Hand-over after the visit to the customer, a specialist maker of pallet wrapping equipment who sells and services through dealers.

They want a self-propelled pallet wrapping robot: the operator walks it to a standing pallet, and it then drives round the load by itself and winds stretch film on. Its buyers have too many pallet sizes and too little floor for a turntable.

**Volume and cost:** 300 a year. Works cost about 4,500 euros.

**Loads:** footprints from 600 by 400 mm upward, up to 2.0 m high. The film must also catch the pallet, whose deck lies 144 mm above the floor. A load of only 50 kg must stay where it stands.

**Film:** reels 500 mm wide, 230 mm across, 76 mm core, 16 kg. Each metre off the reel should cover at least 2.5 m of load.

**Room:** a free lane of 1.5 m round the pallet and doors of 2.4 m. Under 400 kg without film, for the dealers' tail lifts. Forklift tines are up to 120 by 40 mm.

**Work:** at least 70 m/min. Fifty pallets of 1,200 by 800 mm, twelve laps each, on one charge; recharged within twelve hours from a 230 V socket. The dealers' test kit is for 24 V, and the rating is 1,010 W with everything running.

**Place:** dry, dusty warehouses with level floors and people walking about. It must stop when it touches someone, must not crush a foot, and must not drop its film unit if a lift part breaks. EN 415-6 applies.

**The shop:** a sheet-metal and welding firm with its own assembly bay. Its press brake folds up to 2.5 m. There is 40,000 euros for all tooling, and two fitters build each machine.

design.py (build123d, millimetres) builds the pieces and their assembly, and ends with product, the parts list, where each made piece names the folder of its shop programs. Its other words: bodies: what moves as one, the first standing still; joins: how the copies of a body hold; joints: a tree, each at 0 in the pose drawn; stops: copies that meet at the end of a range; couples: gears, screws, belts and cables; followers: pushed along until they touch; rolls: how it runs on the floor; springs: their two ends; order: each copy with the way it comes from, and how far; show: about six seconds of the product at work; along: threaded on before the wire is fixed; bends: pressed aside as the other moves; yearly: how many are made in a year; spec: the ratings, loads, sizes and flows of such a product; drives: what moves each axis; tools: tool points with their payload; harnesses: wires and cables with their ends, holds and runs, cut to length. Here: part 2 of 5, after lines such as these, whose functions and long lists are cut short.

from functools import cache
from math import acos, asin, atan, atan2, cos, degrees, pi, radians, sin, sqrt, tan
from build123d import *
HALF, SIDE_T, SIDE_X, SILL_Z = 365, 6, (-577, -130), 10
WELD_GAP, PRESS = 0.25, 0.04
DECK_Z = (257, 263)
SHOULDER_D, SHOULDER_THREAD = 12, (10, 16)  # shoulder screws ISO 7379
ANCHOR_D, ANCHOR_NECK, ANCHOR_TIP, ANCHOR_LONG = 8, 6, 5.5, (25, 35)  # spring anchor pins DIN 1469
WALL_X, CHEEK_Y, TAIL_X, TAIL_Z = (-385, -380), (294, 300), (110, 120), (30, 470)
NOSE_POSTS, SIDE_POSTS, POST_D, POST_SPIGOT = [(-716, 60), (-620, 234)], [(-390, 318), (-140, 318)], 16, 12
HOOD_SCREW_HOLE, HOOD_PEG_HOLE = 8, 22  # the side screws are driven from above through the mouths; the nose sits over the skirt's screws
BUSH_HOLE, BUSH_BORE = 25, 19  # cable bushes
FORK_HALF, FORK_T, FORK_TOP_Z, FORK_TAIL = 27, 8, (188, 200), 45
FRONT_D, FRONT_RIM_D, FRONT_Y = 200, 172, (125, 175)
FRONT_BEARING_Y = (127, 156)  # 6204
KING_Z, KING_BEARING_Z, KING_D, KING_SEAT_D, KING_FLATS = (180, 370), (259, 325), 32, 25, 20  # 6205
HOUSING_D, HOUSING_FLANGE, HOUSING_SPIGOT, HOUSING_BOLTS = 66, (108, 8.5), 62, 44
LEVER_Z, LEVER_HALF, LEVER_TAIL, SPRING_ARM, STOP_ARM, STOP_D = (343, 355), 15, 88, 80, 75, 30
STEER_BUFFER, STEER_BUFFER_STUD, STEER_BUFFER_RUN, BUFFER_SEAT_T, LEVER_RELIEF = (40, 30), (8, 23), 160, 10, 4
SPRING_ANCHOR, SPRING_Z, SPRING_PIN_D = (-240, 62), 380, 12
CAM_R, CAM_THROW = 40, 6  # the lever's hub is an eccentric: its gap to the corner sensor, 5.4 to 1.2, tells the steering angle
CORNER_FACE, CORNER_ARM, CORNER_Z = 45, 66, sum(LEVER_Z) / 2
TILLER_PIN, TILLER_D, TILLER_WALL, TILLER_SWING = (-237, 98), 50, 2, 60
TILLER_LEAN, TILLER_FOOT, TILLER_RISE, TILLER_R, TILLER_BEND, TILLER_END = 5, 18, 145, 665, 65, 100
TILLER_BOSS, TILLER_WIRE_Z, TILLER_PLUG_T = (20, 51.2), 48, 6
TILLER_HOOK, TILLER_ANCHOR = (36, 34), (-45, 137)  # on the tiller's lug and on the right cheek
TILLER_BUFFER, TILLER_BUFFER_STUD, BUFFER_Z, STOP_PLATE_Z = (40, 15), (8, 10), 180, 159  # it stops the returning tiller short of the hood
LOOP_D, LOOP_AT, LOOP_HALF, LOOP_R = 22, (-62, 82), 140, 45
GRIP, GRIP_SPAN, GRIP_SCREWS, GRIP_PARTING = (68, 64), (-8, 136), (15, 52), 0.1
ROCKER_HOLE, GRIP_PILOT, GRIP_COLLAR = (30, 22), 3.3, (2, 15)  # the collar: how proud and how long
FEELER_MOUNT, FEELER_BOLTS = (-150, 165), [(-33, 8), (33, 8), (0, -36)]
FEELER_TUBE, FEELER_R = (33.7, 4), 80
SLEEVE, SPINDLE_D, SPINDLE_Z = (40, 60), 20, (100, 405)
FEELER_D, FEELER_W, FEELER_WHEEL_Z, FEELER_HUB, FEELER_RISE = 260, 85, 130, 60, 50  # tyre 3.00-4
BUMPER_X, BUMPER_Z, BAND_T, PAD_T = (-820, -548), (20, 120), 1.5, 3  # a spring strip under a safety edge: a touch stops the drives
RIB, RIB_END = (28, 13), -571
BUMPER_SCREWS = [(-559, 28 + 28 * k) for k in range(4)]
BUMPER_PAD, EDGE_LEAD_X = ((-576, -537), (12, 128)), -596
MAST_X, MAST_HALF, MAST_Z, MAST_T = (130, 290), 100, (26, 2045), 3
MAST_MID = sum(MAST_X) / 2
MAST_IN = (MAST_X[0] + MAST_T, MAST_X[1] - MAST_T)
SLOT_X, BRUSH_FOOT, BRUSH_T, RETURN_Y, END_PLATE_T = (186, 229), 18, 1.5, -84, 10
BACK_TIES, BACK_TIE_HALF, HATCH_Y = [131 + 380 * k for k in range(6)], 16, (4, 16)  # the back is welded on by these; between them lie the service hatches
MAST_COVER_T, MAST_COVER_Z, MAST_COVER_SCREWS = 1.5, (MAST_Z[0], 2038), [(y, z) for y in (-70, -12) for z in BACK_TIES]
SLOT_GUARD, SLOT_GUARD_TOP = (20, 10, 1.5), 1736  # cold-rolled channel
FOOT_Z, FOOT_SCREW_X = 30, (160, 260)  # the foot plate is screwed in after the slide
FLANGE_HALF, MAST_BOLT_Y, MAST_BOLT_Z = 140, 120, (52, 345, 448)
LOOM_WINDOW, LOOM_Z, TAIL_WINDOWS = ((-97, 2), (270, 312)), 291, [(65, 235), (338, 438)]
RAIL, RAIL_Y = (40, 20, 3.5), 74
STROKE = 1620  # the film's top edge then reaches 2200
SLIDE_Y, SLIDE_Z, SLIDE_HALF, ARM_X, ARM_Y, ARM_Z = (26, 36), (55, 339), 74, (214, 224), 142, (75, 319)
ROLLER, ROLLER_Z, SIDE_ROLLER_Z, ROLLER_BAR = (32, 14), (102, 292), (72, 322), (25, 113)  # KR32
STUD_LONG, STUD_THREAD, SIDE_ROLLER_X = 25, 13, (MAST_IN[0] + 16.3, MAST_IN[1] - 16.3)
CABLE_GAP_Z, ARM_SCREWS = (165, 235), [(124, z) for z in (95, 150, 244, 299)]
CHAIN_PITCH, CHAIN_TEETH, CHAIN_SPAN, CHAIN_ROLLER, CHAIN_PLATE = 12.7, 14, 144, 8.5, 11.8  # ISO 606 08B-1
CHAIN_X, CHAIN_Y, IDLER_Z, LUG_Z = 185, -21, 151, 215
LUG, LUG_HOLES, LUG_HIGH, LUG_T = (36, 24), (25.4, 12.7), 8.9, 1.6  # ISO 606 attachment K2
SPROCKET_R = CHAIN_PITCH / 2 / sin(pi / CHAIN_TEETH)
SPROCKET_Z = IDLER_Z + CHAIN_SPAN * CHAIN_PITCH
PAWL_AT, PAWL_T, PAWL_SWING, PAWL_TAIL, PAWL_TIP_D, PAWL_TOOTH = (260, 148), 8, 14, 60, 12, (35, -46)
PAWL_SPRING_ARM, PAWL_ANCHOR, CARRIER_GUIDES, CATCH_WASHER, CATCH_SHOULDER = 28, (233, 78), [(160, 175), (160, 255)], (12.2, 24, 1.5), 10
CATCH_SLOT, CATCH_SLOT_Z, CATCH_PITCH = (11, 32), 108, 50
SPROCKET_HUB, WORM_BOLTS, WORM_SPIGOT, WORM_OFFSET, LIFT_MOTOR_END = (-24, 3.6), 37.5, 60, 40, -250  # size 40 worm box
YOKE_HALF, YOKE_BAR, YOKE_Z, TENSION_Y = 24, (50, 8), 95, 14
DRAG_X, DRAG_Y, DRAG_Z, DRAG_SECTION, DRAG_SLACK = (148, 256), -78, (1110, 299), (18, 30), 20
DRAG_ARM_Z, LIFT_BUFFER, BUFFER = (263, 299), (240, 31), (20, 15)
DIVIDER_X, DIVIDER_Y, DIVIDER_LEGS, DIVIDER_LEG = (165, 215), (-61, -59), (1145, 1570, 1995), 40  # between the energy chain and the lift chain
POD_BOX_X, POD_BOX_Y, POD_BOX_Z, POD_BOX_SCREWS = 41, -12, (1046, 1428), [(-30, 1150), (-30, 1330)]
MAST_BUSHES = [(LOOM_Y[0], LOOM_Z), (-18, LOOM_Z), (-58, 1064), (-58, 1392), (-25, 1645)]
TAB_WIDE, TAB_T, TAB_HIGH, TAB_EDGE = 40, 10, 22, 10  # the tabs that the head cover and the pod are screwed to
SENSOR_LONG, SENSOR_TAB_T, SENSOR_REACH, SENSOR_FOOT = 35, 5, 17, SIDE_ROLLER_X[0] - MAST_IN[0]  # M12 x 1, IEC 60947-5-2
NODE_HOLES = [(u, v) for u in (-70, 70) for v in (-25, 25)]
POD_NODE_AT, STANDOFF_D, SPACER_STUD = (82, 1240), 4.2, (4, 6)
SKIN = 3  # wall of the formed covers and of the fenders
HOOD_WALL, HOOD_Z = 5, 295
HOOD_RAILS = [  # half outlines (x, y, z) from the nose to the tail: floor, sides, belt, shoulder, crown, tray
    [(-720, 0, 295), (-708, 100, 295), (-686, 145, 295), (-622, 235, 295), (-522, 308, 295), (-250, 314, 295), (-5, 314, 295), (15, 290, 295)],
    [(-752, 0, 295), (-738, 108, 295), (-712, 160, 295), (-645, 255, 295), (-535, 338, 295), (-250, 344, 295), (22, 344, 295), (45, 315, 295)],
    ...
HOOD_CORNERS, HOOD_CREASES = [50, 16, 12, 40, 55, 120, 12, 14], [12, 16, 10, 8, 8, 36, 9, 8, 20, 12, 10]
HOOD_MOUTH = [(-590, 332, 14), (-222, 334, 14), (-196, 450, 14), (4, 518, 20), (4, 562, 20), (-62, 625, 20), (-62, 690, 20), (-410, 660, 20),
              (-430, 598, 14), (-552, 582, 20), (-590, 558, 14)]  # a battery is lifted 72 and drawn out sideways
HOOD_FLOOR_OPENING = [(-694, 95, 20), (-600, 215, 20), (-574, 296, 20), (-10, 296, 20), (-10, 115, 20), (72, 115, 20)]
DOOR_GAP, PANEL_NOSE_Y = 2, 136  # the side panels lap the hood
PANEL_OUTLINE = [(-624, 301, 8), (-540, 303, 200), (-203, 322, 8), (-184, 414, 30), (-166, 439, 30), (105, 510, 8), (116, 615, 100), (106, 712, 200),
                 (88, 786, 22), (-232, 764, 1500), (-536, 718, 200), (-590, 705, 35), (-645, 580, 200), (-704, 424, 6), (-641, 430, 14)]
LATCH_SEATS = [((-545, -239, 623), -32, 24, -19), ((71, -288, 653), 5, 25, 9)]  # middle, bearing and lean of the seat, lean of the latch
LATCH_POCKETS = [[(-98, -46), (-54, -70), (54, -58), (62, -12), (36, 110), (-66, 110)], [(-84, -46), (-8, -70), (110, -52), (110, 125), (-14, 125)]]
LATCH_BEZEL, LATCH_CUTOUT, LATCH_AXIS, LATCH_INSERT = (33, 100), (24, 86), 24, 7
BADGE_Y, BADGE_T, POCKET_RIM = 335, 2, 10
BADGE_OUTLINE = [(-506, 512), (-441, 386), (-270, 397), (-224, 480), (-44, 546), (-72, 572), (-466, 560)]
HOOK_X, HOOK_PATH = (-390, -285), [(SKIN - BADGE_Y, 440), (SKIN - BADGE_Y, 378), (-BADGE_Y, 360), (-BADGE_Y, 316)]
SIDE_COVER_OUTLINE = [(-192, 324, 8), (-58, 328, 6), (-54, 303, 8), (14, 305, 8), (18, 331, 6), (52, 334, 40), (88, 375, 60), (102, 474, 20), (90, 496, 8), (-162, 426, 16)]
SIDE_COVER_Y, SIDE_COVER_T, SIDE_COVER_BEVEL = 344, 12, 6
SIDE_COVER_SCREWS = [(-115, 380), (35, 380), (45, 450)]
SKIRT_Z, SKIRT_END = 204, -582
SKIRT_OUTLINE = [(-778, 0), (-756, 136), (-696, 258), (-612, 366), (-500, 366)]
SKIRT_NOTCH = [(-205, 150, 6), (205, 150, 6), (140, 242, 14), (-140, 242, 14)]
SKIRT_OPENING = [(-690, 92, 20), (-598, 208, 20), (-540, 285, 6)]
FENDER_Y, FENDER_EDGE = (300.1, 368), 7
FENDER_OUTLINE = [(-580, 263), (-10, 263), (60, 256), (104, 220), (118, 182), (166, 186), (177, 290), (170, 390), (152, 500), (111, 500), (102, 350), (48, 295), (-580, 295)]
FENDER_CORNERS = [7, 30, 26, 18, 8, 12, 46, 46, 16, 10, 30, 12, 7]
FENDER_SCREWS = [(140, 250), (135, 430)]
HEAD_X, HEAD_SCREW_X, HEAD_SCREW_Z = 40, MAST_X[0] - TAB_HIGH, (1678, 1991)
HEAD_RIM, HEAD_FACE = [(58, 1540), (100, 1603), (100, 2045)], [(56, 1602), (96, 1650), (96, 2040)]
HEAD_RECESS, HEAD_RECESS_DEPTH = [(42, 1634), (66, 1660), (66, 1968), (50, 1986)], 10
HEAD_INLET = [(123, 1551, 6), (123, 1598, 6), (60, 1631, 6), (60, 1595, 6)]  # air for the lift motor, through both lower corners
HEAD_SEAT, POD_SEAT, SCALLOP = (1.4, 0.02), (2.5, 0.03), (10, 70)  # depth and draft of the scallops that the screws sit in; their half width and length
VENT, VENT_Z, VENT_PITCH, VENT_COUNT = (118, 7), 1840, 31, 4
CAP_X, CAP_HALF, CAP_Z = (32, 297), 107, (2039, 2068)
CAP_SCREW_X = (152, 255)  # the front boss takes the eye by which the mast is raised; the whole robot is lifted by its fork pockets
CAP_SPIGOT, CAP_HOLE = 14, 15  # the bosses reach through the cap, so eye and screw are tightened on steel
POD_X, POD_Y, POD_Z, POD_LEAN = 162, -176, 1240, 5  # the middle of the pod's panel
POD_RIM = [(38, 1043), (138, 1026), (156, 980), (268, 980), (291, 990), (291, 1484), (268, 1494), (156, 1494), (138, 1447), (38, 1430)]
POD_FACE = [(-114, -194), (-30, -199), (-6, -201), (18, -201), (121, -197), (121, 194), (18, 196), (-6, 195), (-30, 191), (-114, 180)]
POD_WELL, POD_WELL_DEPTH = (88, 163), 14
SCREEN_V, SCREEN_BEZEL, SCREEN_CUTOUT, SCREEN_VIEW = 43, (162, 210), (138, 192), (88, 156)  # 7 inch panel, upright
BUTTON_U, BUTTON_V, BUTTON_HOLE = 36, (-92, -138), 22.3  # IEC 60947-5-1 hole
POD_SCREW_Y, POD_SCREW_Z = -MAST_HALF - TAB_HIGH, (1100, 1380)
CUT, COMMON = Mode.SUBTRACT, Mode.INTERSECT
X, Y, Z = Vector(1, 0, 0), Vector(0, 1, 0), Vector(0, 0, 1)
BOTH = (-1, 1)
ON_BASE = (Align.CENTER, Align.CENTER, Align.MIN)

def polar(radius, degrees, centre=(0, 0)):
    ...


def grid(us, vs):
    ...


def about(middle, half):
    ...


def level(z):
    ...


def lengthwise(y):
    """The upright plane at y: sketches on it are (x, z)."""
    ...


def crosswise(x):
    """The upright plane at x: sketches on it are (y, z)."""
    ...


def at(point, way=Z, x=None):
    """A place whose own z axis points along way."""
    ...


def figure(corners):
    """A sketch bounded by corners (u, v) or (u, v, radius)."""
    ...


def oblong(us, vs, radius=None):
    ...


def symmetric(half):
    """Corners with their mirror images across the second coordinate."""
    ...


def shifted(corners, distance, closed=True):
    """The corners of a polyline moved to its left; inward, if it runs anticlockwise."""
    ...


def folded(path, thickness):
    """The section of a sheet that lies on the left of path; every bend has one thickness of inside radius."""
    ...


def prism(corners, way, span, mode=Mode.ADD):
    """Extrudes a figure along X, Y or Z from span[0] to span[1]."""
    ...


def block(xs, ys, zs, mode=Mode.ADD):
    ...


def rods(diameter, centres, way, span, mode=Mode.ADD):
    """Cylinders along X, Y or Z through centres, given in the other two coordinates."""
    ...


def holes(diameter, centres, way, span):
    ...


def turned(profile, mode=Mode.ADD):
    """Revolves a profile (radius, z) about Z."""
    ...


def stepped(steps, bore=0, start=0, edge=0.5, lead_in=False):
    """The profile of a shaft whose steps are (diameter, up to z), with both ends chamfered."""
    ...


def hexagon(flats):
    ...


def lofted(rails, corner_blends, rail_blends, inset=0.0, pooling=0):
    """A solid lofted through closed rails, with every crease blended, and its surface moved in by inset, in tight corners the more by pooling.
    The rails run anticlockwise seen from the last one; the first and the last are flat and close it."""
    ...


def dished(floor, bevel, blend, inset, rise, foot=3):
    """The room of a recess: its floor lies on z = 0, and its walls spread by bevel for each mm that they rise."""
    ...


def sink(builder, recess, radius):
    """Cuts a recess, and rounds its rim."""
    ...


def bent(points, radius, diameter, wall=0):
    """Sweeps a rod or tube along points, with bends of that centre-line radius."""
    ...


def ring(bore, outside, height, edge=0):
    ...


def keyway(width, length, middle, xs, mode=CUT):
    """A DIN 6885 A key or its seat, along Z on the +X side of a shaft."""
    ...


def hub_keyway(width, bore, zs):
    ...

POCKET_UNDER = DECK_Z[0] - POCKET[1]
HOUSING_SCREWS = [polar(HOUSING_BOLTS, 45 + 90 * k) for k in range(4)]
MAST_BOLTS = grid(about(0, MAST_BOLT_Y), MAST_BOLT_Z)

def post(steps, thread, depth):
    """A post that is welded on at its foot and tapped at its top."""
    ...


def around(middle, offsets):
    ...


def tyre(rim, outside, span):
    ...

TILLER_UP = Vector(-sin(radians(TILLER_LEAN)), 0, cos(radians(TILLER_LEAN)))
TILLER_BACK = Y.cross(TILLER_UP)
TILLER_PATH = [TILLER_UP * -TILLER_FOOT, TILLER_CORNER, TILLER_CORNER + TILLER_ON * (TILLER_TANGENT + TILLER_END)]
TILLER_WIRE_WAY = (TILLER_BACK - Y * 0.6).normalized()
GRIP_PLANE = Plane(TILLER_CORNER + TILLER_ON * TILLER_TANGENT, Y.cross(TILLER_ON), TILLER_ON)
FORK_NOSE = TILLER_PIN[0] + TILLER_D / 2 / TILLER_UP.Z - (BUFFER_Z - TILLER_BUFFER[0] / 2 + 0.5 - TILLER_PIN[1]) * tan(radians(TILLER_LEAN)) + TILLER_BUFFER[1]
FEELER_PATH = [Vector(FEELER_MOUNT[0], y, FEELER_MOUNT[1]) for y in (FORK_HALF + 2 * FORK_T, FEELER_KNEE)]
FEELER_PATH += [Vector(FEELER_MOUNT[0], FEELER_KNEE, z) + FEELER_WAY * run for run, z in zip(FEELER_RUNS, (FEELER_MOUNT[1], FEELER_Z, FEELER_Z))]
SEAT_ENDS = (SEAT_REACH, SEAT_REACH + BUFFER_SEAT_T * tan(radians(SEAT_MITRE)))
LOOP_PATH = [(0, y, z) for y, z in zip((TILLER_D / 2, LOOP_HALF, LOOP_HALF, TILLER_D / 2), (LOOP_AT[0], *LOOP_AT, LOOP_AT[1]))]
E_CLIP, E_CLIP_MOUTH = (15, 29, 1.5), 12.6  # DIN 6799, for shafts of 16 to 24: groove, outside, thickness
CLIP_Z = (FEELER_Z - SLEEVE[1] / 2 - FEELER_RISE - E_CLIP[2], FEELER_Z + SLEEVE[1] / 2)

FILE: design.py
def make_kingpin_housing(bolts=True):
    (low, high), deck, flange = KING_BEARING_Z, DECK_Z[1], HOUSING_FLANGE
    with BuildPart() as housing:
        turned(stepped([(HOUSING_SPIGOT, deck), (flange[0], deck + flange[1]), (HOUSING_D, high + 15)], 0, low))
        seat = 26 - PRESS / 4
        turned([(0, low), (26.5, low), (seat, low + 0.5), (seat, low + 15), (23, low + 15), (23, high), (seat, high), (seat, high + 14.5), (26.5, high + 15), (0, high + 15)], CUT)
        if bolts:
            holes(9, HOUSING_SCREWS, Z, (deck, deck + flange[1]))
    return housing.part


def make_kingpin_spacer():
    return ring(26, 32, KING_BEARING_Z[1] - KING_BEARING_Z[0] - 15)


def make_steering_lever():
    w = LEVER_HALF
    with BuildPart() as lever:
        prism([(w, -LEVER_TAIL, 4), (w, SPRING_ARM + w, 12), (-w, SPRING_ARM + w, 12), (LEVER_RELIEF - w, -LEVER_TAIL, 4)], Z, LEVER_Z)
        rods(2 * CAM_R, [(0, -CAM_THROW)], Z, LEVER_Z)
        with BuildSketch(level(LEVER_Z[0])):
            Circle(KING_SEAT_D / 2 + 0.1)
            Rectangle(KING_FLATS + 0.2, 30, mode=COMMON)
            with Locations((0, SPRING_ARM)):
                Circle(SPRING_PIN_D / 2 + 0.1)
        extrude(amount=LEVER_Z[1] - LEVER_Z[0], mode=CUT)
    return lever.part


def make_spring_pin():
    with BuildPart() as pin:
        turned(stepped([(SPRING_PIN_D, SPRING_Z + 21), (18, SPRING_Z + 25)], start=LEVER_Z[0]))
    return pin.part


def make_spring_anchor():
    with BuildPart() as anchor:
        turned(stepped([(30, LEVER_Z[1])], start=DECK_Z[1]))
        holes(SPRING_PIN_D + 0.2, [(0, 0)], Z, LEVER_Z)
    return anchor.part


def make_steering_stop():
    with BuildPart() as stop:
        Cylinder(STOP_D / 2, LEVER_Z[1] - DECK_Z[1], align=ON_BASE)
    return stop.part


def make_buffer_seat():
    """It stands askew in the corner between the right side plate and the front fork pocket"""
    edge = STEER_BUFFER[0] / 2
    with BuildPart() as seat:
        prism([(-edge, 0), (-edge, -BUFFER_SEAT_T), (SEAT_ENDS[1], -BUFFER_SEAT_T), (SEAT_ENDS[0], 0)], Y, (FEELER_MOUNT[1] - POCKET_UNDER, edge))
        holes(STEER_BUFFER_STUD[0], [(0, 0)], Z, (-BUFFER_SEAT_T, 0))
    return seat.part


def sensor_tab(foot, half):
    with BuildPart() as tab:
        prism(symmetric([(foot, half), (-half, half, 5)]), Z, (-SENSOR_TAB_T, 0))
        Hole(12 / 2)
    return tab.part


def make_corner_bracket():
    return sensor_tab(CORNER_Z - DECK_Z[1], 15)


def make_front_axle():
    seat, end = FRONT_BEARING_Y[0], FRONT_BEARING_Y[1] + 13.7
    with BuildPart() as axle:
        turned(stepped([(20, -seat), (25, seat), (20, end)], start=-end))
        for side in BOTH:
            holes(8, [(0, 0)], Z, (side * (end - 18), side * end))
    return axle.part


def make_front_wheel():
    (inner, outer), (a, b), rim, seat = FRONT_Y, FRONT_BEARING_Y, FRONT_RIM_D / 2, 47 / 2 - PRESS / 4
    with BuildPart() as wheel:
        turned([(seat, inner), (31, inner), (33, outer - 12, 5), (rim - 10, outer - 12, 5), (rim - 7, inner), (rim, inner),
                (rim, outer), (rim - 6, outer, 2), (rim - 10, outer - 3, 4),
                (32, outer - 3, 4), (29, outer), (seat, outer), (seat, b), (20, b), (20, a + 14), (seat, a + 14)])
    return wheel.part


def make_front_tyre():
    return tyre(FRONT_RIM_D, FRONT_D, FRONT_Y)


def make_wheel_spacer():
    return ring(21, 27, FRONT_BEARING_Y[1] - FRONT_BEARING_Y[0] - 14)


def make_hub_cap():
    with BuildPart() as cap:
        turned([(21.5, -4), (23.5 + PRESS, -4), (23.5 + PRESS, 5, 3), (12, 5), (10, 6), (0, 6), (0, 3), (21.5, 3, 1)])
    return cap.part


def make_tiller():
    with BuildPart() as tiller:
        bent(TILLER_PATH, TILLER_R, TILLER_D, TILLER_WALL)
        holes(TILLER_BOSS[0] + 0.2, [(0, 0)], Y, (-30, 30))
        with Locations(at(TILLER_UP * TILLER_WIRE_Z, TILLER_WIRE_WAY)):
            Cylinder(7, 30, align=ON_BASE, mode=CUT)
        with Locations([GRIP_PLANE.location * at((0, 0, w), X) for w in GRIP_SCREWS]):
            Cylinder(GRIP_PILOT / 2, 60, mode=CUT)
    return tiller.part


def make_tiller_boss():
    with BuildPart() as boss:
        turned(stepped([(TILLER_BOSS[0], TILLER_BOSS[1] / 2)], 14, -TILLER_BOSS[1] / 2, lead_in=True))
    return boss.part


def make_tiller_plug():
    """Welded on, it keeps the tube's foot round where the lug bears on it"""
    with BuildPart() as plug:
        Cylinder(TILLER_D / 2, TILLER_PLUG_T, align=ON_BASE)
    return plug.part


def make_tiller_lug():
    """It carries the return spring, and meets the stop plate's lower edge when the tiller is pulled right down."""
    nose, under = FORK_NOSE - TILLER_PIN[0], STOP_PLATE_Z - TILLER_PIN[1]
    tip = [Vector(nose + x, 0, under).rotate(Axis.Y, TILLER_SWING) for x in (18, -54)]
    root = [TILLER_BACK * (TILLER_D / 2) + TILLER_UP * s for s in (40, 2 - TILLER_FOOT - TILLER_PLUG_T)]
    with BuildPart() as lug:
        prism([(p.X, p.Z) for p in root] + [(p.X, p.Z, 3) for p in tip], Y, about(0, FORK_T / 2))
        holes(ANCHOR_D, [TILLER_HOOK], Y, about(0, FORK_T))
    return lug.part


def make_tiller_pin():
    outside = FORK_HALF + FORK_T
    with BuildPart() as pin:
        turned(stepped([(22, -outside), (11.95, outside - 0.2)], start=-outside - 4, edge=0.8))
        holes(6, [(0, 0)], Z, (outside - 14, outside))
    return pin.part


def make_handle_loop():
    with BuildPart() as loop:
        bent(LOOP_PATH, LOOP_R, LOOP_D, 2)
    return loop.part


def grip_block(half, crown, blend, inset):
    outline = half + [(-y, z) for y, z in half[::-1]]
    rails = [[(x, y, z) for y, z in shifted(outline, d)] for d, x in ((0, GRIP_PARTING), (1.2, crown), (2.2 * blend, crown))]
    return lofted(rails, [blend - 1] * len(outline), [blend], inset)


def grip_body(inset=0):
    (thick, wide), (start, end), (proud, long) = GRIP, GRIP_SPAN, GRIP_COLLAR
    with BuildPart() as body:
        add(grip_block([(wide / 2 - 1, start), (wide / 2, start + 40), (wide / 2, end - 24), (wide / 2 - 6, end)], thick / 2, 9, inset))
        if not inset:
            add(grip_block([(wide / 2 - 8, start + 3), (wide / 2 - 8, start + 3 + long)], thick / 2 + proud, 3, 0))
    return body.part


def grip_outside():
    """The solid half with the screws' holes."""
    seat = TILLER_D / 2 + 5
    with BuildPart() as grip:
        add(grip_body())
        with Locations([at((seat, 0, w), X) for w in GRIP_SCREWS]):
            Cone(4.5, 4.7, 6, align=ON_BASE, mode=CUT)
    return grip.part


def make_grip_half():
    with BuildPart() as grip:
        add(grip_body())
        add(grip_body(SKIN), mode=CUT)
        with Locations([at((20, 0, w), X) for w in GRIP_SCREWS]):
            Cone(7, 7.4, 12, align=ON_BASE)
        add(grip_outside(), mode=COMMON)
        holes(TILLER_D, [(0, 0)], Z, (GRIP_SPAN[0], TILLER_END))
        prism(symmetric([(0, ROCKER_HOLE[1] / 2 + 0.2), (ROCKER_HOLE[0] / 2, ROCKER_HOLE[1] / 2)]), Z, (TILLER_END, GRIP_SPAN[1]), CUT)
        holes(LOOP_D + 6, [(0, LOOP_AT[1])], Y, about(0, GRIP[1]))
        holes(4.5, grid([0], GRIP_SCREWS), X, (0, GRIP[0]))
    return grip.part


def make_rocker():
    with BuildPart() as rocker:
        prism(window([s - 0.1 for s in ROCKER_HOLE], 1), Z, (-20, 0))
        prism(window([s + 1 for s in ROCKER_HOLE], 1), Z, (-6, -3.7))
        prism(window([s + 6 for s in ROCKER_HOLE], 3), Z, (0, 2))
        prism([(-15, 2), (15, 2), (15, 8), (0, 5), (-15, 8)], Y, about(0, 10))
    return rocker.part


def make_feeler_flange():
    with BuildPart() as flange:
        prism([(-47, 30, 10), (-47, -6, 10), (-14, -50, 10), (14, -50, 10), (47, -6, 10), (47, 30, 10)], Y, (0, FORK_T))
        holes(9, [*FEELER_BOLTS, (0, 0)], Y, (0, FORK_T))
    return flange.part


def make_feeler_arm():
    with BuildPart() as arm:
        bent(FEELER_PATH, FEELER_R, *FEELER_TUBE)
    return arm.part


def make_feeler_sleeve():
    with BuildPart() as sleeve:
        Box(SLEEVE[0], SLEEVE[0], SLEEVE[1])
        Hole(SPINDLE_D / 2 + 0.1)
        holes(8, [(0, 0)], Y, (0, SLEEVE[0]))
    return sleeve.part


def make_feeler_spindle():
    grooves = [step for z in CLIP_Z for step in ((SPINDLE_D, z - 0.05), (E_CLIP[0], z + E_CLIP[2]))]
    with BuildPart() as spindle:
        turned(stepped([(15, SPINDLE_Z[0] + FEELER_HUB), *grooves, (SPINDLE_D, SPINDLE_Z[1])], start=SPINDLE_Z[0] + 0.3))
        holes(6, [(0, 0)], Z, (SPINDLE_Z[0], SPINDLE_Z[0] + 14))
    return spindle.part


def make_circlip():
    with BuildPart() as clip:
        add(ring(*E_CLIP))
        block((0, 20), about(0, E_CLIP_MOUTH / 2), (0, 2), CUT)
    return clip.part


def make_star_knob():
    """Its tip is at z = 0."""
    with BuildPart() as knob:
        turned([(0, 0), (3.4, 0), (4, 0.6), (4, 16), (9, 16), (9, 26), (20, 28), (20, 40, 4), (0, 40)])
        holes(14, [polar(23, 72 * k) for k in range(5)], Z, (20, 41))
    return knob.part


def make_feeler_wheel():
    hub, seat = FEELER_HUB / 2, (35 - PRESS) / 2
    with BuildPart() as wheel:
        turned(symmetric([(14, hub - 11), (seat, hub - 11), (seat, hub), (23, hub), (24, 3, 4), (50, 3, 4), (53, 34), (66, 34), (66, 30), (57, 30)]))
    return wheel.part


def make_feeler_tyre():
    r, w = FEELER_D / 2, FEELER_W / 2
    tread = [c for z in (18, 6) for c in ((r, z + 1.5), (r - 3, z + 1.5), (r - 3, z - 1.5), (r, z - 1.5))]
    with BuildPart() as part:
        turned(symmetric([(57, 30), (66, 30), (85, w, 25), (r, w - 2, 20), *tread]))
    return part.part


def make_feeler_spacer():
    return ring(16, 20, FEELER_HUB - 22)


# ---------------------------------------------------------------- bumper
BAND_R = HALF + PAD_T + BAND_T
RIB_Z = (BUMPER_Z[0] + RIB[0] / 2, BUMPER_Z[1] - RIB[0] / 2)


def hoop(section, end):
    """Sweeps a section (y, z), drawn on the right side, round the bumper's U."""
    with BuildLine(mode=Mode.PRIVATE) as path:
        Line((end, BAND_R), (BUMPER_X[0], BAND_R))
        CenterArc((BUMPER_X[0], 0), BAND_R, 90, 180)
        Line((BUMPER_X[0], -BAND_R), (end, -BAND_R))
    sweep(crosswise(end) * figure(section), path.wire())


def make_bumper_band():
    with BuildPart() as band:
        hoop(oblong((BAND_R - BAND_T, BAND_R), BUMPER_Z), BUMPER_X[1])
        holes(6.6, BUMPER_SCREWS, Y, about(0, BAND_R))
        holes(12, grid([EDGE_LEAD_X], RIB_Z), Y, (-BAND_R, 0))
    return band.part


def make_safety_edge():
    (high, proud), r = RIB, BAND_R
    with BuildPart() as edge:
        hoop([(r, -high / 2), (r + proud, 2 - high / 2, 8), (r + proud, high / 2 - 2, 8), (r, high / 2)], RIB_END)
    return edge.part


def make_bumper_clamp():
    with BuildPart() as clamp:
        prism(oblong((RIB_END + 1, BUMPER_X[1]), (BUMPER_Z[0] - 2, BUMPER_Z[1] + 2), 2), Y, (0, 4))
        holes(6.6, BUMPER_SCREWS, Y, (0, 4))
    return clamp.part


def make_bumper_pad():
    with BuildPart() as pad:
        prism(oblong(*BUMPER_PAD, 2), Y, (0, PAD_T))
        holes(6.6, BUMPER_SCREWS, Y, (0, PAD_T))
    return pad.part


# ---------------------------------------------------------------- covers
def latch_plane(k, side=-1, turned_too=False):
    """The floor of a latch pocket in the hood; its normal points out."""
    (x, y, z), bearing, lean, twist = LATCH_SEATS[k]
    normal = Vector(sin(radians(bearing)) * cos(radians(lean)), side * cos(radians(bearing)) * cos(radians(lean)), sin(radians(lean)))
    plane = Plane(origin=(x, -side * y, z), x_dir=Z.cross(normal), z_dir=normal)
    return Plane(plane.location * Rot(0, 0, -side * twist * turned_too))


def window(size, radius):
    return oblong(about(0, size[0] / 2), about(0, size[1] / 2), radius)


LATCHES = [latch_plane(k, side, True).location for side, k in grid(BOTH, range(2))]
LATCH_SCREWS = [place * Pos(0, LATCH_AXIS) for place in LATCHES]


def latch_windows():
    """The outlines (x, z) of the latches' openings, which are cut straight across the robot."""
    corners = [[latch_plane(k, -1, True).from_local_coords((u, v, DOOR_GAP + SKIN / 2)) for u, v in window(LATCH_CUTOUT, None)] for k in range(2)]
    return [[(p.X, p.Z, 5.5) for p in four] for four in corners]


def hood_loft(rails, corners, creases, inset, pooling=0):
    blends = corners + [c for c, p in zip(corners[::-1], rails[0][::-1]) if p[1]]
    return lofted([symmetric([(x, -y, z) for x, y, z in rail]) for rail in rails], blends, creases, inset, pooling)


def latch_pockets(inset):
    return [latch_plane(k) * dished(floor, 1.2, 10, inset, 36, 6) for k, floor in enumerate(LATCH_POCKETS)]


@cache
def hood_body(inset=0):
    with BuildPart() as body:
        add(hood_loft(HOOD_RAILS, HOOD_CORNERS, HOOD_CREASES, inset, 3))
        for pocket in latch_pockets(inset):
            sink(body, pocket, POCKET_RIM - inset)
            sink(body, pocket.mirror(Plane.XZ), POCKET_RIM - inset)
    return body.part


def make_hood():
    with BuildPart() as hood:
        add(hood_body())
        add(hood_body(HOOD_WALL), mode=CUT)
        with BuildSketch(Plane.XZ):
            add(figure(HOOD_MOUTH))
            with Locations(SIDE_COVER_SCREWS):
                Circle(3)
        extrude(amount=HALF, both=True, mode=CUT)
        prism(symmetric(HOOD_FLOOR_OPENING), Z, (HOOD_Z - 5, HOOD_Z + 45), CUT)
        holes(HOOD_SCREW_HOLE, symmetric(SIDE_POSTS), Z, about(HOOD_Z, 7))
        holes(HOOD_PEG_HOLE, symmetric(NOSE_POSTS), Z, about(HOOD_Z, 7))
        with Locations(LATCH_SCREWS):
            Cylinder(LATCH_INSERT / 2, 3 * HOOD_WALL, mode=CUT)
    return hood.part


@cache
def panel_body(inset=0):
    """The hood's shape grown to the outside of the left side panel; floor and tail, which are trimmed off, get draft."""
    keel = [[(-250 + (x + 250) * long, y * wide, z - 20) for x, y, z in HOOD_RAILS[0]] for long, wide in ((0.5, 0.1), (0.6, 0.25))]
    rails = [[*rail, (rail[-1][0] + 0.08 * rail[-1][1], 0, rail[-1][2])] for rail in keel + HOOD_RAILS[1:]]
    grown = inset - DOOR_GAP - SKIN
    with BuildPart() as body:
        add(hood_loft(rails, HOOD_CORNERS + [20], [10] + HOOD_CREASES, grown))
        for pocket in latch_pockets(grown):
            sink(body, pocket, POCKET_RIM - grown)
        sink(body, lengthwise(-BADGE_Y) * dished(shifted(BADGE_OUTLINE, -4), 1.1, 7, inset, 18), POCKET_RIM - inset)
    return body.part


@cache
def make_left_panel():
    with BuildPart() as panel:
        add(panel_body())
        prism(PANEL_OUTLINE, Y, (-HALF, -PANEL_NOSE_Y), COMMON)
        add(panel_body(SKIN), mode=CUT)
        with BuildSketch(Plane.XZ):
            add([figure(outline) for outline in latch_windows()])
        extrude(amount=HALF, mode=CUT)
    return panel.part


def mirrored(part, plane=Plane.XZ):
    with BuildPart() as other:
        add(part.mirror(plane))
    return other.part


def make_right_panel():
    return mirrored(make_left_panel())


def make_latch_cup():
    """z = 0 is the hood's face under it."""
    top = DOOR_GAP + SKIN
    with BuildPart() as cup:
        prism(window(LATCH_BEZEL, 4), Z, (top + 0.1, top + 2.5))
        prism(window((LATCH_CUTOUT[0] - 4, LATCH_CUTOUT[1] - 5), 7), Z, (0, top + 1))
        prism(window((LATCH_CUTOUT[0] + 1, 12), None), Z, (0.5, DOOR_GAP - 0.1))
        holes(8, [(0, LATCH_AXIS)], Z, (0, top + 3))
    return cup.part


def make_latch_lever():
    """The handle folds up to turn its captive screw."""
    top = DOOR_GAP + SKIN + 2.5
    with BuildPart() as lever:
        prism(window((22, 82), 5), Z, (top, top + 3))
        rods(17, [(0, LATCH_AXIS)], Z, (top, top + 4.5))
        rods(6, [(0, LATCH_AXIS)], Z, (-HOOD_WALL - 3, top))
    return lever.part


def make_badge():
    with BuildPart() as badge:
        prism([(*c, 5) for c in BADGE_OUTLINE], Z, (0, BADGE_T))
    return badge.part


def make_panel_hook():
    with BuildPart() as hook:
        prism(folded(HOOK_PATH, 2), X, about(0, (HOOK_X[1] - HOOK_X[0]) / 2))
    return hook.part


def make_left_side_cover():
    with BuildPart() as cover:
        prism(SIDE_COVER_OUTLINE, Z, (0, SIDE_COVER_T))
        chamfer(cover.edges().group_by(Axis.Z)[-1], SIDE_COVER_BEVEL)
        holes(3.2, SIDE_COVER_SCREWS, Z, (0, 8.5))
    return cover.part


def make_right_side_cover():
    return mirrored(make_left_side_cover(), Plane.YZ)


def skirt_body(inset=0):
    outline = symmetric([(x, -y) for x, y in SKIRT_OUTLINE])
    rails = [[(x, y, z) for x, y in shifted(outline, d)] for d, z in ((0, SKIRT_Z - 15), (5, HOOD_Z - 14), (17, HOOD_Z), (40, HOOD_Z))]
    return lofted(rails, [64, 60, 60, 45, 10, 10, 45, 60, 60], [7, 7], inset)


def make_nose_skirt():
    with BuildPart() as skirt:
        add(skirt_body())
        block((-800, SKIRT_END), (-400, 400), (SKIRT_Z, HOOD_Z + 1), COMMON)
        add(skirt_body(SKIN), mode=CUT)
        prism(SKIRT_NOTCH, X, (-800, SKIRT_END), CUT)
        prism(symmetric(SKIRT_OPENING), Z, about(HOOD_Z, 5), CUT)
        holes(POST_SPIGOT + 1, symmetric(NOSE_POSTS), Z, about(HOOD_Z, 5))
    return skirt.part


def fender_body(inset=0):
    inner, outer = FENDER_Y
    rails = [[(x, -y, z) for x, z in shifted(FENDER_OUTLINE, d)] for d, y in ((12, inner), (0, inner), (0, outer), (12, outer))]
    return lofted(rails, FENDER_CORNERS, [FENDER_EDGE] * 2, inset)


@cache
def make_left_fender():
    with BuildPart() as fender:
        add(fender_body())
        add(fender_body(SKIN), mode=CUT)
        holes(POST_D + 2, [(x, -y) for x, y in SIDE_POSTS], Z, (DECK_Z[0], HOOD_Z + 1))
        holes(6, FENDER_SCREWS, Y, about(-FENDER_Y[0], 5))
    return fender.part


def make_right_fender():
    return mirrored(make_left_fender())


def run_on(rail, toward, part):
    """A rail carried on past the rim, away from the next one: the skirt that is trimmed off."""
    return [Vector(a) + (Vector(a) - Vector(b)) * part for a, b in zip(rail, toward)]


def scallops(places, inset):
    """Each runs out toward the cover's face, so that it draws off the tool."""
    half, long = SCALLOP
    for place in places:
        add(place * dished(oblong(about(0, half), (-long, half)), 1.2, 9, inset, 8, 1.5), mode=CUT)


HEAD_DRAFT = (HEAD_RIM[1][0] - HEAD_FACE[1][0]) / (MAST_X[0] - HEAD_X)


def head_body(inset=0):
    def whole(half):
        return half + [(-u, v) for u, v in reversed(half)]

    rim, face = [(MAST_X[0], -y, z) for y, z in whole(HEAD_RIM)], [(HEAD_X, -y, z) for y, z in whole(HEAD_FACE)]
    with BuildPart() as body:
        add(lofted([run_on(rim, face, 0.15), face, [(HEAD_X, -y, z) for y, z in shifted(whole(HEAD_FACE), 25)]], [8] * 6, [8], inset))
        add(Plane((HEAD_X + HEAD_RECESS_DEPTH, 0, 0), -Y, -X) * dished(whole(HEAD_RECESS), 1.3, 6, inset, 13), mode=CUT)
        scallops(head_screw_places(), inset)
    return body.part


def head_screw_places():
    depth, draft = HEAD_SEAT
    return [at((HEAD_SCREW_X, side * (HEAD_FACE[1][0] + HEAD_DRAFT * (HEAD_SCREW_X - HEAD_X) - depth), z), (-draft, side, 0), Z * side) for side in BOTH for z in HEAD_SCREW_Z]


def vent_outlines():
    return [oblong(about(0, VENT[0] / 2), about(VENT_Z + k * VENT_PITCH, VENT[1] / 2), 3.2) for k in range(VENT_COUNT)]


def make_head_cover():
    with BuildPart() as cover:
        add(head_body())
        split(bisect_by=crosswise(MAST_X[0] - 0.5), keep=Keep.BOTTOM)
        add(head_body(SKIN), mode=CUT)
        extrude([(crosswise(HEAD_X) * figure(vent)).face() for vent in vent_outlines()], amount=20, dir=X, mode=CUT)
        prism(HEAD_INLET, Y, about(0, MAST_HALF), CUT)
        with Locations(head_screw_places()):
            Cylinder(3, 10, mode=CUT)
    return cover.part


def cap_body(inset=0):
    outline = oblong(CAP_X, about(0, CAP_HALF))
    rails = [[(x, y, z) for x, y in shifted(outline, d)] for d, z in ((-0.5, CAP_Z[0] - 10), (1.5, CAP_Z[1]), (25, CAP_Z[1]))]
    return lofted(rails, [9] * 4, [7], inset)


def make_cap():
    with BuildPart() as cap:
        add(cap_body())
        split(bisect_by=level(CAP_Z[0]))
        add(cap_body(SKIN), mode=CUT)
        holes(CAP_HOLE, grid(CAP_SCREW_X, [0]), Z, about(CAP_Z[1], 5))
    return cap.part


POD_PANEL = Plane((POD_X, POD_Y, POD_Z), X, (0, -cos(radians(POD_LEAN)), sin(radians(POD_LEAN))))
POD_DRAFT = 0.09  # of the pod's two long sides, which are flat


def pod_body(inset=0):
    front = POD_PANEL.offset(POD_WELL_DEPTH)
    rim, face = [Vector(x, -MAST_HALF, z) for x, z in POD_RIM], [front.from_local_coords(c) for c in POD_FACE]
    for k, side in ((0, 1), (9, 1), (4, -1), (5, -1)):
        face[k] = Vector(rim[k].X + side * POD_DRAFT * (rim[k].Y - face[k].Y), face[k].Y, face[k].Z)
    crown = [front.from_local_coords((0.7 * u, 0.75 * v)) for u, v in POD_FACE]
    with BuildPart() as body:
        add(lofted([run_on(rim, [r + (f - r) * (12 / (r.Y - f.Y)) for r, f in zip(rim, face)], 1), face, crown], [10] * len(rim), [8], inset))
        sink(body, POD_PANEL * dished(oblong(about(0, POD_WELL[0]), about(0, POD_WELL[1])), 0.9, 6, inset, 17), 7 - inset)
        scallops(pod_screw_places(), inset)
    return body.part


def pod_screw_places():
    rise = POD_DRAFT * (-MAST_HALF - POD_SCREW_Y) + POD_SEAT[0]
    return [at((x - side * rise, POD_SCREW_Y, z), (side, -POD_SEAT[1], 0), Z * -side) for side, x in ((-1, POD_RIM[0][0]), (1, POD_RIM[4][0])) for z in POD_SCREW_Z]


def screen_window():
    """Its outline (x, z); it is cut straight across the robot."""
    corners = [POD_PANEL.from_local_coords((u, SCREEN_V + v, -SKIN / 2)) for u, v in window(SCREEN_CUTOUT, None)]
    return [(p.X, p.Z, 4) for p in corners]


def make_pod():
    with BuildPart() as pod:
        add(pod_body())
        split(bisect_by=lengthwise(-MAST_HALF - 0.5))
        add(pod_body(SKIN), mode=CUT)
        prism(screen_window(), Y, about(POD_Y, 20), CUT)
        with BuildSketch(POD_PANEL):
            with Locations(grid(about(0, BUTTON_U), BUTTON_V)):
                Circle(BUTTON_HOLE / 2)
        extrude(amount=5, both=True, mode=CUT)
        with Locations(pod_screw_places()):
            Cylinder(3, 10, mode=CUT)
    return pod.part


# ---------------------------------------------------------------- mast and lift
WORM_SCREWS = [polar(WORM_BOLTS, 45 + 90 * k) for k in range(4)]
END_PLATE_Z = (FOOT_Z, MAST_Z[1] - END_PLATE_T)
FOOT_SCREWS = grid(FOOT_SCREW_X, [FOOT_Z + END_PLATE_T / 2])
LUG_SCREWS = grid(about(CHAIN_X, LUG_HOLES[0] / 2), about(LUG_Z, LUG_HOLES[1] / 2))
LUG_FACE = CHAIN_Y + SPROCKET_R + LUG_HIGH
CATCH_Y = LUG_FACE + PAWL_T / 2
CARRIER_DROP = 2 * PAWL_TAIL * sin(radians(PAWL_SWING / 2))
DRAG_FACE = DRAG_X[1] + DRAG_SECTION[0] / 2 + 5
DRAG_SCREWS = grid([DRAG_Y], about(DRAG_Z[0] - 11, 5)), grid([DRAG_Y], about(sum(DRAG_ARM_Z) / 2, 9))

def make_mast():
    (front, back), half = MAST_X, MAST_HALF
    with BuildPart() as mast:
        prism(folded([(SLOT_X[0], half), (front, half), (front, -half), (back - MAST_T, -half), (back - MAST_T, RETURN_Y)], MAST_T), Z, MAST_Z)
        wall = (front, MAST_IN[0])
        holes(BUSH_HOLE, MAST_BUSHES, X, wall)
        holes(WORM_SPIGOT + 0.3, [(CHAIN_Y, SPROCKET_Z)], X, wall)
        holes(6.6, around((CHAIN_Y, SPROCKET_Z), WORM_SCREWS), X, wall)
        holes(5.5, POD_BOX_SCREWS, X, wall)
        holes(5.5, FOOT_SCREWS, Y, about(0, half))
    return mast.part


def make_mast_back():
    wall, sills = (MAST_IN[1], MAST_X[1]), [0] + [z + BACK_TIE_HALF for z in BACK_TIES]
    with BuildPart() as back:
        prism(folded([(MAST_X[1], 2 * MAST_T - MAST_HALF), (MAST_X[1], MAST_HALF), (SLOT_X[1], MAST_HALF)], MAST_T), Z, MAST_Z)
        for sill, tie_z in zip(sills, BACK_TIES):  # the top hatch is wider, for the sprocket
            prism(oblong((-2 * MAST_HALF, HATCH_Y[tie_z > SPROCKET_Z]), (sill, tie_z - BACK_TIE_HALF), 6), X, wall, CUT)
        with BuildSketch(crosswise(wall[0])):
            with Locations([(CATCH_Y, z) for z in range(CATCH_SLOT_Z, CATCH_SLOT_Z + STROKE, CATCH_PITCH)]):
                RectangleRounded(*CATCH_SLOT, 1)
        extrude(amount=MAST_T, mode=CUT)
        holes(4, MAST_COVER_SCREWS, X, wall)
        holes(5.5, FOOT_SCREWS, Y, about(MAST_HALF, MAST_T))
    return back.part


def make_mast_cover():
    """It shuts the hatches."""
    edge, (narrow, wide), (foot, top), step = 2 * MAST_T - MAST_HALF, about(CATCH_Y, SLOT_GUARD[0] / 2 + 1), MAST_COVER_Z, SLOT_GUARD_TOP + 2
    with BuildPart() as cover:
        prism([(*corner, 3) for corner in ((edge, foot), (narrow, foot), (narrow, step), (wide, step), (wide, top), (edge, top))], X, (MAST_X[1], MAST_X[1] + MAST_COVER_T))
        holes(4.8, MAST_COVER_SCREWS, X, about(MAST_X[1], 2))
    return cover.part


def make_slot_guard():
    """It covers the catch slots and stiffens the strip that they are cut in."""
    return channel(*SLOT_GUARD, SLOT_GUARD_TOP - MAST_COVER_Z[0])


def make_chain_divider():
    ends = DIVIDER_LEGS[0] - DIVIDER_LEG / 2, DIVIDER_LEGS[-1] + DIVIDER_LEG / 2
    with BuildPart() as divider:
        block(DIVIDER_X, DIVIDER_Y, ends)
        for z in DIVIDER_LEGS:
            block((MAST_IN[0], DIVIDER_X[0]), DIVIDER_Y, about(z, DIVIDER_LEG / 2))
    return divider.part


def make_slot_brush():
    """It shuts the slot in front of the chain; the bristles are drawn as a strip that is parted where the slide's arm stands"""
    ys, edge = (MAST_HALF - MAST_T - BRUSH_T, MAST_HALF - MAST_T), SLOT_X[1] - 1
    with BuildPart() as brush:
        block((SLOT_X[0] - BRUSH_FOOT, edge), ys, (END_PLATE_Z[0] + END_PLATE_T + 2, END_PLATE_Z[1] - 2))
        block((ARM_X[0] - 0.5, edge), ys, (ARM_Z[0] - 0.5, ARM_Z[1] + 0.5), CUT)
        block((SLOT_X[0] + 2, edge), ys, (CABLE_GAP_Z[0] + 20, CABLE_GAP_Z[1]), CUT)
    return brush.part


def end_plate(play=0):
    prism(oblong((MAST_IN[0] + play, MAST_IN[1] - play), about(0, MAST_HALF - MAST_T), 4), Z, (0, END_PLATE_T))
    prism([(MAST_IN[1] - 10, -MAST_HALF), (MAST_IN[1] - 4, 8 - MAST_HALF), (MAST_IN[1] - 4, RETURN_Y + 1), (MAST_X[1], RETURN_Y + 1), (MAST_X[1], -MAST_HALF)],
          Z, (0, END_PLATE_T), CUT)


def make_foot_plate():
    with BuildPart() as plate:
        end_plate(0.5)
        for side in BOTH:
            prism(oblong(about(MAST_MID, 38), about(side * 68, 17), 10), Z, (0, END_PLATE_T), CUT)
            holes(5, grid(FOOT_SCREW_X, [END_PLATE_T / 2]), Y, about(side * (MAST_HALF - MAST_T), 11))
        holes(10, grid([CHAIN_X], about(CHAIN_Y, TENSION_Y)), Z, (0, END_PLATE_T))
        holes(6, [LIFT_BUFFER], Z, (0, END_PLATE_T))
    return plate.part


def make_head_plate():
    with BuildPart() as plate:
        end_plate()
        for ys in ((-80, -22), (52, 82)):
            prism(oblong(about(MAST_MID, 55), ys, 10), Z, (0, END_PLATE_T), CUT)
    return plate.part


def make_buffer_post():
    return post([(BUFFER[0], END_PLATE_Z[1] - SLIDE_Z[1] - STROKE - BUFFER[1])], 6, 12)


def make_cap_boss():
    with BuildPart() as boss:
        turned(stepped([(25, CAP_Z[1] - SKIN - MAST_Z[1]), (CAP_SPIGOT, CAP_Z[1] - MAST_Z[1])], 10))
    return boss.part


def make_mast_flange():
    with BuildPart() as flange:
        span = (TAIL_X[1], MAST_X[0])
        prism(oblong(about(0, FLANGE_HALF), TAIL_Z, 12), X, span)
        for side in BOTH:
            prism(oblong(about(side * FLANGE_HALF, FLANGE_HALF - MAST_HALF), (MAST_BOLT_Z[0] + 25, LOOM_WINDOW[1][0] - 15), 20), X, span, CUT)
        prism(oblong(*LOOM_WINDOW, 12), X, span, CUT)
        for zs in TAIL_WINDOWS:
            prism(oblong(about(0, 84), zs, 20), X, span, CUT)
        holes(11, MAST_BOLTS, X, span)
    return flange.part


def channel(wide, deep, wall, long):
    with BuildPart() as bar:
        with BuildSketch():
            Rectangle(wide, deep, align=(Align.CENTER, Align.MIN))
            with Locations((0, wall)):
                Rectangle(wide - 2 * wall, deep, align=(Align.CENTER, Align.MIN), mode=CUT)
        extrude(amount=long)
    return bar.part


def make_guide_rail():
    return channel(*RAIL, END_PLATE_Z[1] - END_PLATE_Z[0] - END_PLATE_T - 20)


def cover_tab(draft):
    """Flat bar, sawn askew so that it leans like the cover's screw seat; the tapped hole is its z axis."""
    with BuildPart() as tab:
        feet = [(TAB_HIGH * sqrt(1 + draft ** 2) + (z - SKIN) * draft, z) for z in (-TAB_T, 0)]
        prism([*feet, (-TAB_EDGE, 0), (-TAB_EDGE, -TAB_T)], Y, about(0, TAB_WIDE / 2))
        Hole(5 / 2)
    return tab.part


def make_head_tab():
    return cover_tab(HEAD_SEAT[1])


def make_pod_tab():
    return cover_tab(POD_SEAT[1])


def make_sensor_tab():
    return sensor_tab(SENSOR_FOOT, 12)


def make_slide_plate():
    with BuildPart() as plate:
        prism(oblong(about(MAST_MID, SLIDE_HALF), SLIDE_Z, 6), Y, SLIDE_Y)
        prism(oblong((ARM_X[0] - 8, ARM_X[1] + 24), CABLE_GAP_Z, 8), Y, SLIDE_Y, CUT)
        holes(12, grid(SIDE_ROLLER_X, SIDE_ROLLER_Z), Y, SLIDE_Y)
        holes(SHOULDER_THREAD[0], [*CARRIER_GUIDES, PAWL_AT], Y, SLIDE_Y)
        holes(ANCHOR_D, [PAWL_ANCHOR], Y, SLIDE_Y)
    return plate.part


def make_slide_arm():
    root, (low, high), (a, b) = SLIDE_Y[1], ARM_Z, CABLE_GAP_Z
    with BuildPart() as arm:
        prism([(root, low), (ARM_Y, low, 8), (ARM_Y, high, 8), (root, high), (root, b), (92, b, 12), (92, a, 12), (root, a)], X, ARM_X)
        holes(ROLLER_BAR[0] + WELD_GAP, grid([RAIL_Y], ROLLER_Z), X, ARM_X)
        holes(6, ARM_SCREWS, X, ARM_X)
    return arm.part


def make_roller_bar():
    end = ROLLER_BAR[1] / 2
    with BuildPart() as bar:
        turned(stepped([(ROLLER_BAR[0], end)], start=-end))
        for side in BOTH:
            holes(12, [(0, 0)], Z, (side * (end - 28), side * end))
    return bar.part


def make_roller_stud():
    with BuildPart() as stud:
        turned(stepped([(12, 0), (21, 0.9), (16, ROLLER[1] - 0.9), (21, ROLLER[1] + 1.2)], start=-STUD_LONG))
        prism(hexagon(6), Z, (ROLLER[1] - 5, ROLLER[1] + 2), CUT)
    return stud.part


def make_track_roller():
    with BuildPart() as roller:
        turned(stepped([(ROLLER[0], ROLLER[1] + 1)], 16.06, 1))
        holes(21.2, [(0, 0)], Z, about(ROLLER[1], 1))
    return roller.part


def sprocket_teeth():
    """08B-1 teeth about z = 0, with a gap on the +X side."""
    turned(symmetric([(0, 3.6), (SPROCKET_R - 3, 3.6), (SPROCKET_R + 2.2, 2.4)]))
    holes(CHAIN_ROLLER + 0.1, [polar(SPROCKET_R, 360 * k / CHAIN_TEETH) for k in range(CHAIN_TEETH)], Z, (-4, 4))


def make_lift_sprocket():
    with BuildPart() as sprocket:
        sprocket_teeth()
        rods(41, [(0, 0)], Z, SPROCKET_HUB)
        holes(18, [(0, 0)], Z, SPROCKET_HUB)
        hub_keyway(6, 18, SPROCKET_HUB)
    return sprocket.part


def make_idler_sprocket():
    with BuildPart() as sprocket:
        sprocket_teeth()
        rods(40, [(0, 0)], Z, (-6, 6))
        holes(24.1, [(0, 0)], Z, (-6, 6))
    return sprocket.part


def make_idler_hub():
    with BuildPart() as hub:
        turned(stepped([(20, -8), (28, -6.1), (24, 6.1), (28, 8), (20, YOKE_HALF)], 12.1, -YOKE_HALF))
    return hub.part


YOKE_OUT = YOKE_HALF + YOKE_BAR[1]
YOKE_PATH = [(-YOKE_OUT, IDLER_Z + 16), (-YOKE_OUT, YOKE_Z), (YOKE_OUT, YOKE_Z), (YOKE_OUT, IDLER_Z + 16)]


def make_idler_yoke():
    wide, t = YOKE_BAR
    with BuildPart() as yoke:
        prism(folded(YOKE_PATH, t), Y, about(0, wide / 2))
        holes(12.5, [(0, IDLER_Z)], X, about(0, YOKE_OUT))
        holes(8, symmetric([(0, TENSION_Y)]), Z, about(YOKE_Z, t))
    return yoke.part


def make_lift_chain():
    """It lies in XY; the idler's axis is its z axis."""
    span, step = CHAIN_SPAN * CHAIN_PITCH, 360 / CHAIN_TEETH
    pins = grid(about(0, SPROCKET_R), [k * CHAIN_PITCH for k in range(CHAIN_SPAN + 1)])
    pins += [polar(SPROCKET_R, side * k * step, (0, span * (side > 0))) for side in BOTH for k in range(1, CHAIN_TEETH // 2)]
    with BuildPart() as chain:
        with BuildSketch(level(3.9), level(-7)):
            with Locations((0, span / 2)):
                SlotCenterToCenter(span, 2 * SPROCKET_R + CHAIN_PLATE, 90)
                SlotCenterToCenter(span, 2 * SPROCKET_R - CHAIN_PLATE, 90, mode=CUT)
        extrude(amount=3.1)
        rods(CHAIN_ROLLER, pins, Z, (-3.9, 3.9))
    return chain.part


def make_chain_lug():
    """The K2 attachment link by which the chain carries the slide."""
    strand, zs = CHAIN_Y + SPROCKET_R, about(LUG_Z, LUG[1] / 2)
    with BuildPart() as lug:
        block(about(CHAIN_X, LUG[0] / 2), (LUG_FACE - LUG_T, LUG_FACE), zs)
        block(about(CHAIN_X, 7 + LUG_T), (strand - CHAIN_PLATE / 2, LUG_FACE), zs)
        block(about(CHAIN_X, 7.02), about(strand, CHAIN_PLATE / 2 + 0.02), zs, CUT)
        holes(4.3, LUG_SCREWS, Y, about(LUG_FACE, 3))
    return lug.part


def make_chain_carrier():
    """It slides on two shoulder screws; the pawl's tail lies on its foot."""
    (x, _), (_, high) = CARRIER_GUIDES
    ledge, toe, edge = PAWL_AT[1] + (CARRIER_DROP - PAWL_TIP_D) / 2, PAWL_AT[0] - PAWL_TAIL + 7, CHAIN_X + LUG[0] / 2 + 2
    with BuildPart() as carrier:
        prism([(x - 15, ledge - 24, 5), (toe, ledge - 24, 5), (toe, ledge), (CHAIN_X, ledge, 3), (CHAIN_X, LUG_Z - 36, 5), (edge, LUG_Z - 16, 5),
               (edge, LUG_Z + 16, 5), (x + 15, high, 5), (x + 15, high + 30, 8), (x - 15, high + 30, 8)], Y, (0, PAWL_T))
        with BuildSketch(Plane.XZ):
            with Locations(around((0, CARRIER_DROP / 2), CARRIER_GUIDES)):
                SlotOverall(CARRIER_DROP + SHOULDER_D + 0.1, SHOULDER_D + 0.3, rotation=90)
        extrude(amount=-PAWL_T, mode=CUT)
        holes(4, LUG_SCREWS, Y, (0, PAWL_T))
    return carrier.part


def make_catch_pawl():
    """Drawn as it stands in a slot, with its pivot on the y axis."""
    (u, v), (tip, under), r = polar(PAWL_TAIL, 180 + PAWL_SWING / 2), PAWL_TOOTH, PAWL_TIP_D / 2
    with BuildPart() as pawl:
        prism([(u, v + r), (-PAWL_SPRING_ARM - 4, 13, 10), (15, 16, 12), (22, under + 20, 5), (tip, under + 6, 1), (tip, under, 1), (4, under, 5), (-16, -12, 5),
               (u + 14, v - 1), (u, v - 3)], Y, (0, PAWL_T))
        rods(PAWL_TIP_D, [(u, v)], Y, (0, PAWL_T))
        holes(SHOULDER_D + 0.2, [(0, 0)], Y, (0, PAWL_T))
        holes(ANCHOR_D, [(-PAWL_SPRING_ARM, 0)], Y, (0, PAWL_T))
    return pawl.part


def make_lift_gearmotor():
    """Its output axis is z, its mounting face z = 0, and the motor hangs toward -y."""
    with BuildPart() as unit:
        prism(oblong((-50, 72), (-50, 50), 12), Z, (-73, 0))
        rods(WORM_SPIGOT, [(0, 0)], Z, (0, 2.5))
        rods(72, [(WORM_OFFSET, -37)], Y, (-66, -50))
        rods(68, [(WORM_OFFSET, -37)], Y, (LIFT_MOTOR_END + 24, -50))
        rods(56, [(WORM_OFFSET, -37)], Y, (LIFT_MOTOR_END, -50))  # pulse encoder
        holes(25.06, [(0, 0)], Z, (-68, 3))
        holes(6, WORM_SCREWS, Z, (-12, 0))
    return unit.part


def make_lift_shaft():
    seat, end = (CHAIN_X - MAST_X[0] + z for z in SPROCKET_HUB)
    with BuildPart() as shaft:
        turned(stepped([(25, seat), (17.98, end - 0.4)], start=-67.9))
        keyway(6, 22, (seat + end) / 2, (5.4, 18))
        holes(6, [(0, 0)], Z, (end - 16, end))
    return shaft.part


def make_drag_chain():
    (a, b), (fixed, moving), (high, wide) = DRAG_X, DRAG_Z, DRAG_SECTION
    with BuildPart() as chain:
        for half, width, mode in ((high / 2, wide, Mode.ADD), (high / 2 - 1.5, wide - 3, CUT)):
            with BuildSketch(lengthwise(DRAG_Y)):
                with BuildLine():
                    Line((a, fixed), (a, fixed + DRAG_SLACK))
                    RadiusArc((a, fixed + DRAG_SLACK), (b, fixed + DRAG_SLACK), (b - a) / 2)
                    Line((b, fixed + DRAG_SLACK), (b, moving))
                trace(line_width=2 * half)
            extrude(amount=width / 2, both=True, mode=mode)
        block((a - high / 2, a - high / 2 + 2.5), about(DRAG_Y, wide / 2), (fixed - 40, fixed))  # fixed end bracket
        holes(4.5, DRAG_SCREWS[0], X, about(a, high))
    return chain.part


def make_drag_bracket():
    with BuildPart() as bracket:
        block((DRAG_FACE - 4.9, DRAG_FACE), about(DRAG_Y, DRAG_SECTION[1] / 2), (DRAG_Z[1] - 50, DRAG_Z[1] + 16))
        holes(4, DRAG_SCREWS[1], X, about(DRAG_FACE, 5))
    return bracket.part


def make_drag_pad():
    with BuildPart() as pad:
        block((MAST_IN[0], DRAG_X[0] - DRAG_SECTION[0] / 2), about(DRAG_Y, 12), about(DRAG_Z[0] - 11, 12))
        holes(4, DRAG_SCREWS[0], X, about(DRAG_X[0], 20))
    return pad.part


def make_drag_arm():
    with BuildPart() as arm:
        block((DRAG_FACE, DRAG_FACE + 5), (DRAG_Y - 9, SLIDE_Y[0]), DRAG_ARM_Z)
        holes(5, DRAG_SCREWS[1], X, about(DRAG_FACE, 6))
    return arm.part


POD_NODE = Plane((POD_NODE_AT[0], POD_BOX_Y - 2, POD_NODE_AT[1]), Z, -Y)


def make_pod_box():
    t = 2
    with BuildPart() as box:
        prism(folded([(MAST_X[0], POD_BOX_Y - 28), (MAST_X[0], POD_BOX_Y), (POD_BOX_X, POD_BOX_Y), (POD_BOX_X, -MAST_HALF), (POD_BOX_X + 10, -MAST_HALF)], t), Z,
              (POD_BOX_Z[0] + 2.5 * t, POD_BOX_Z[1] - 2.5 * t))
        prism(folded([(-MAST_HALF, POD_BOX_Z[0]), (POD_BOX_Y, POD_BOX_Z[0]), (POD_BOX_Y, POD_BOX_Z[1]), (-MAST_HALF, POD_BOX_Z[1])], t),
              X, (POD_BOX_X + 2.5 * t, MAST_X[0] - 2.5 * t))
        holes(6.4, POD_BOX_SCREWS, X, about(MAST_X[0], t))
        holes(STANDOFF_D, around(POD_NODE_AT, [(v, u) for u, v in NODE_HOLES]), Y, about(POD_BOX_Y, t))
    return box.part


def make_screen():
    with BuildPart() as screen:
        prism(window(SCREEN_BEZEL, 4), Z, (0, 5))
        prism(window(SCREEN_VIEW, None), Z, (3.5, 5), CUT)
        prism(window([s - 1 for s in SCREEN_CUTOUT], 4), Z, (-30, 0))
    return screen.part


def make_screen_glass():
    with BuildPart() as glass:
        prism(window(SCREEN_VIEW, None), Z, (3.5, 4.6))
    return glass.part


def make_screen_clamp():
    with BuildPart() as clamp:
        prism(window([s + 14 for s in SCREEN_CUTOUT], 8), Z, (-SKIN - 6, -SKIN))
        prism(window([s - 1 for s in SCREEN_CUTOUT], 4), Z, (-30, 0), CUT)
    return clamp.part


def make_button_body():
    with BuildPart() as button:
        turned([(0, -42), (9.5, -42), (9.5, -14), (11, -14), (11, 0), (15, 0), (14.5, 9), (12.5, 9), (12.5, 5), (0, 5)])
    return button.part


def make_key_switch():
    with BuildPart() as switch:
        turned([(0, -42), (9.5, -42), (9.5, -20), (11, -20), (11, 0), (15, 0), (14.5, 9), (0, 9)])
        prism(oblong((-11, 11), (8, 32), 6), Y, (-1, 1))
    return switch.part


def make_button_cap():
    with BuildPart() as cap:
        turned([(0, 5), (12.5, 5), (12.5, 12, 1.5), (0, 12)])
    return cap.part


def make_mushroom_cap():
    with BuildPart() as cap:
        turned([(0, 5), (12.5, 5), (12.5, 22), (20, 22), (20, 33, 4), (0, 36)])
    return cap.part
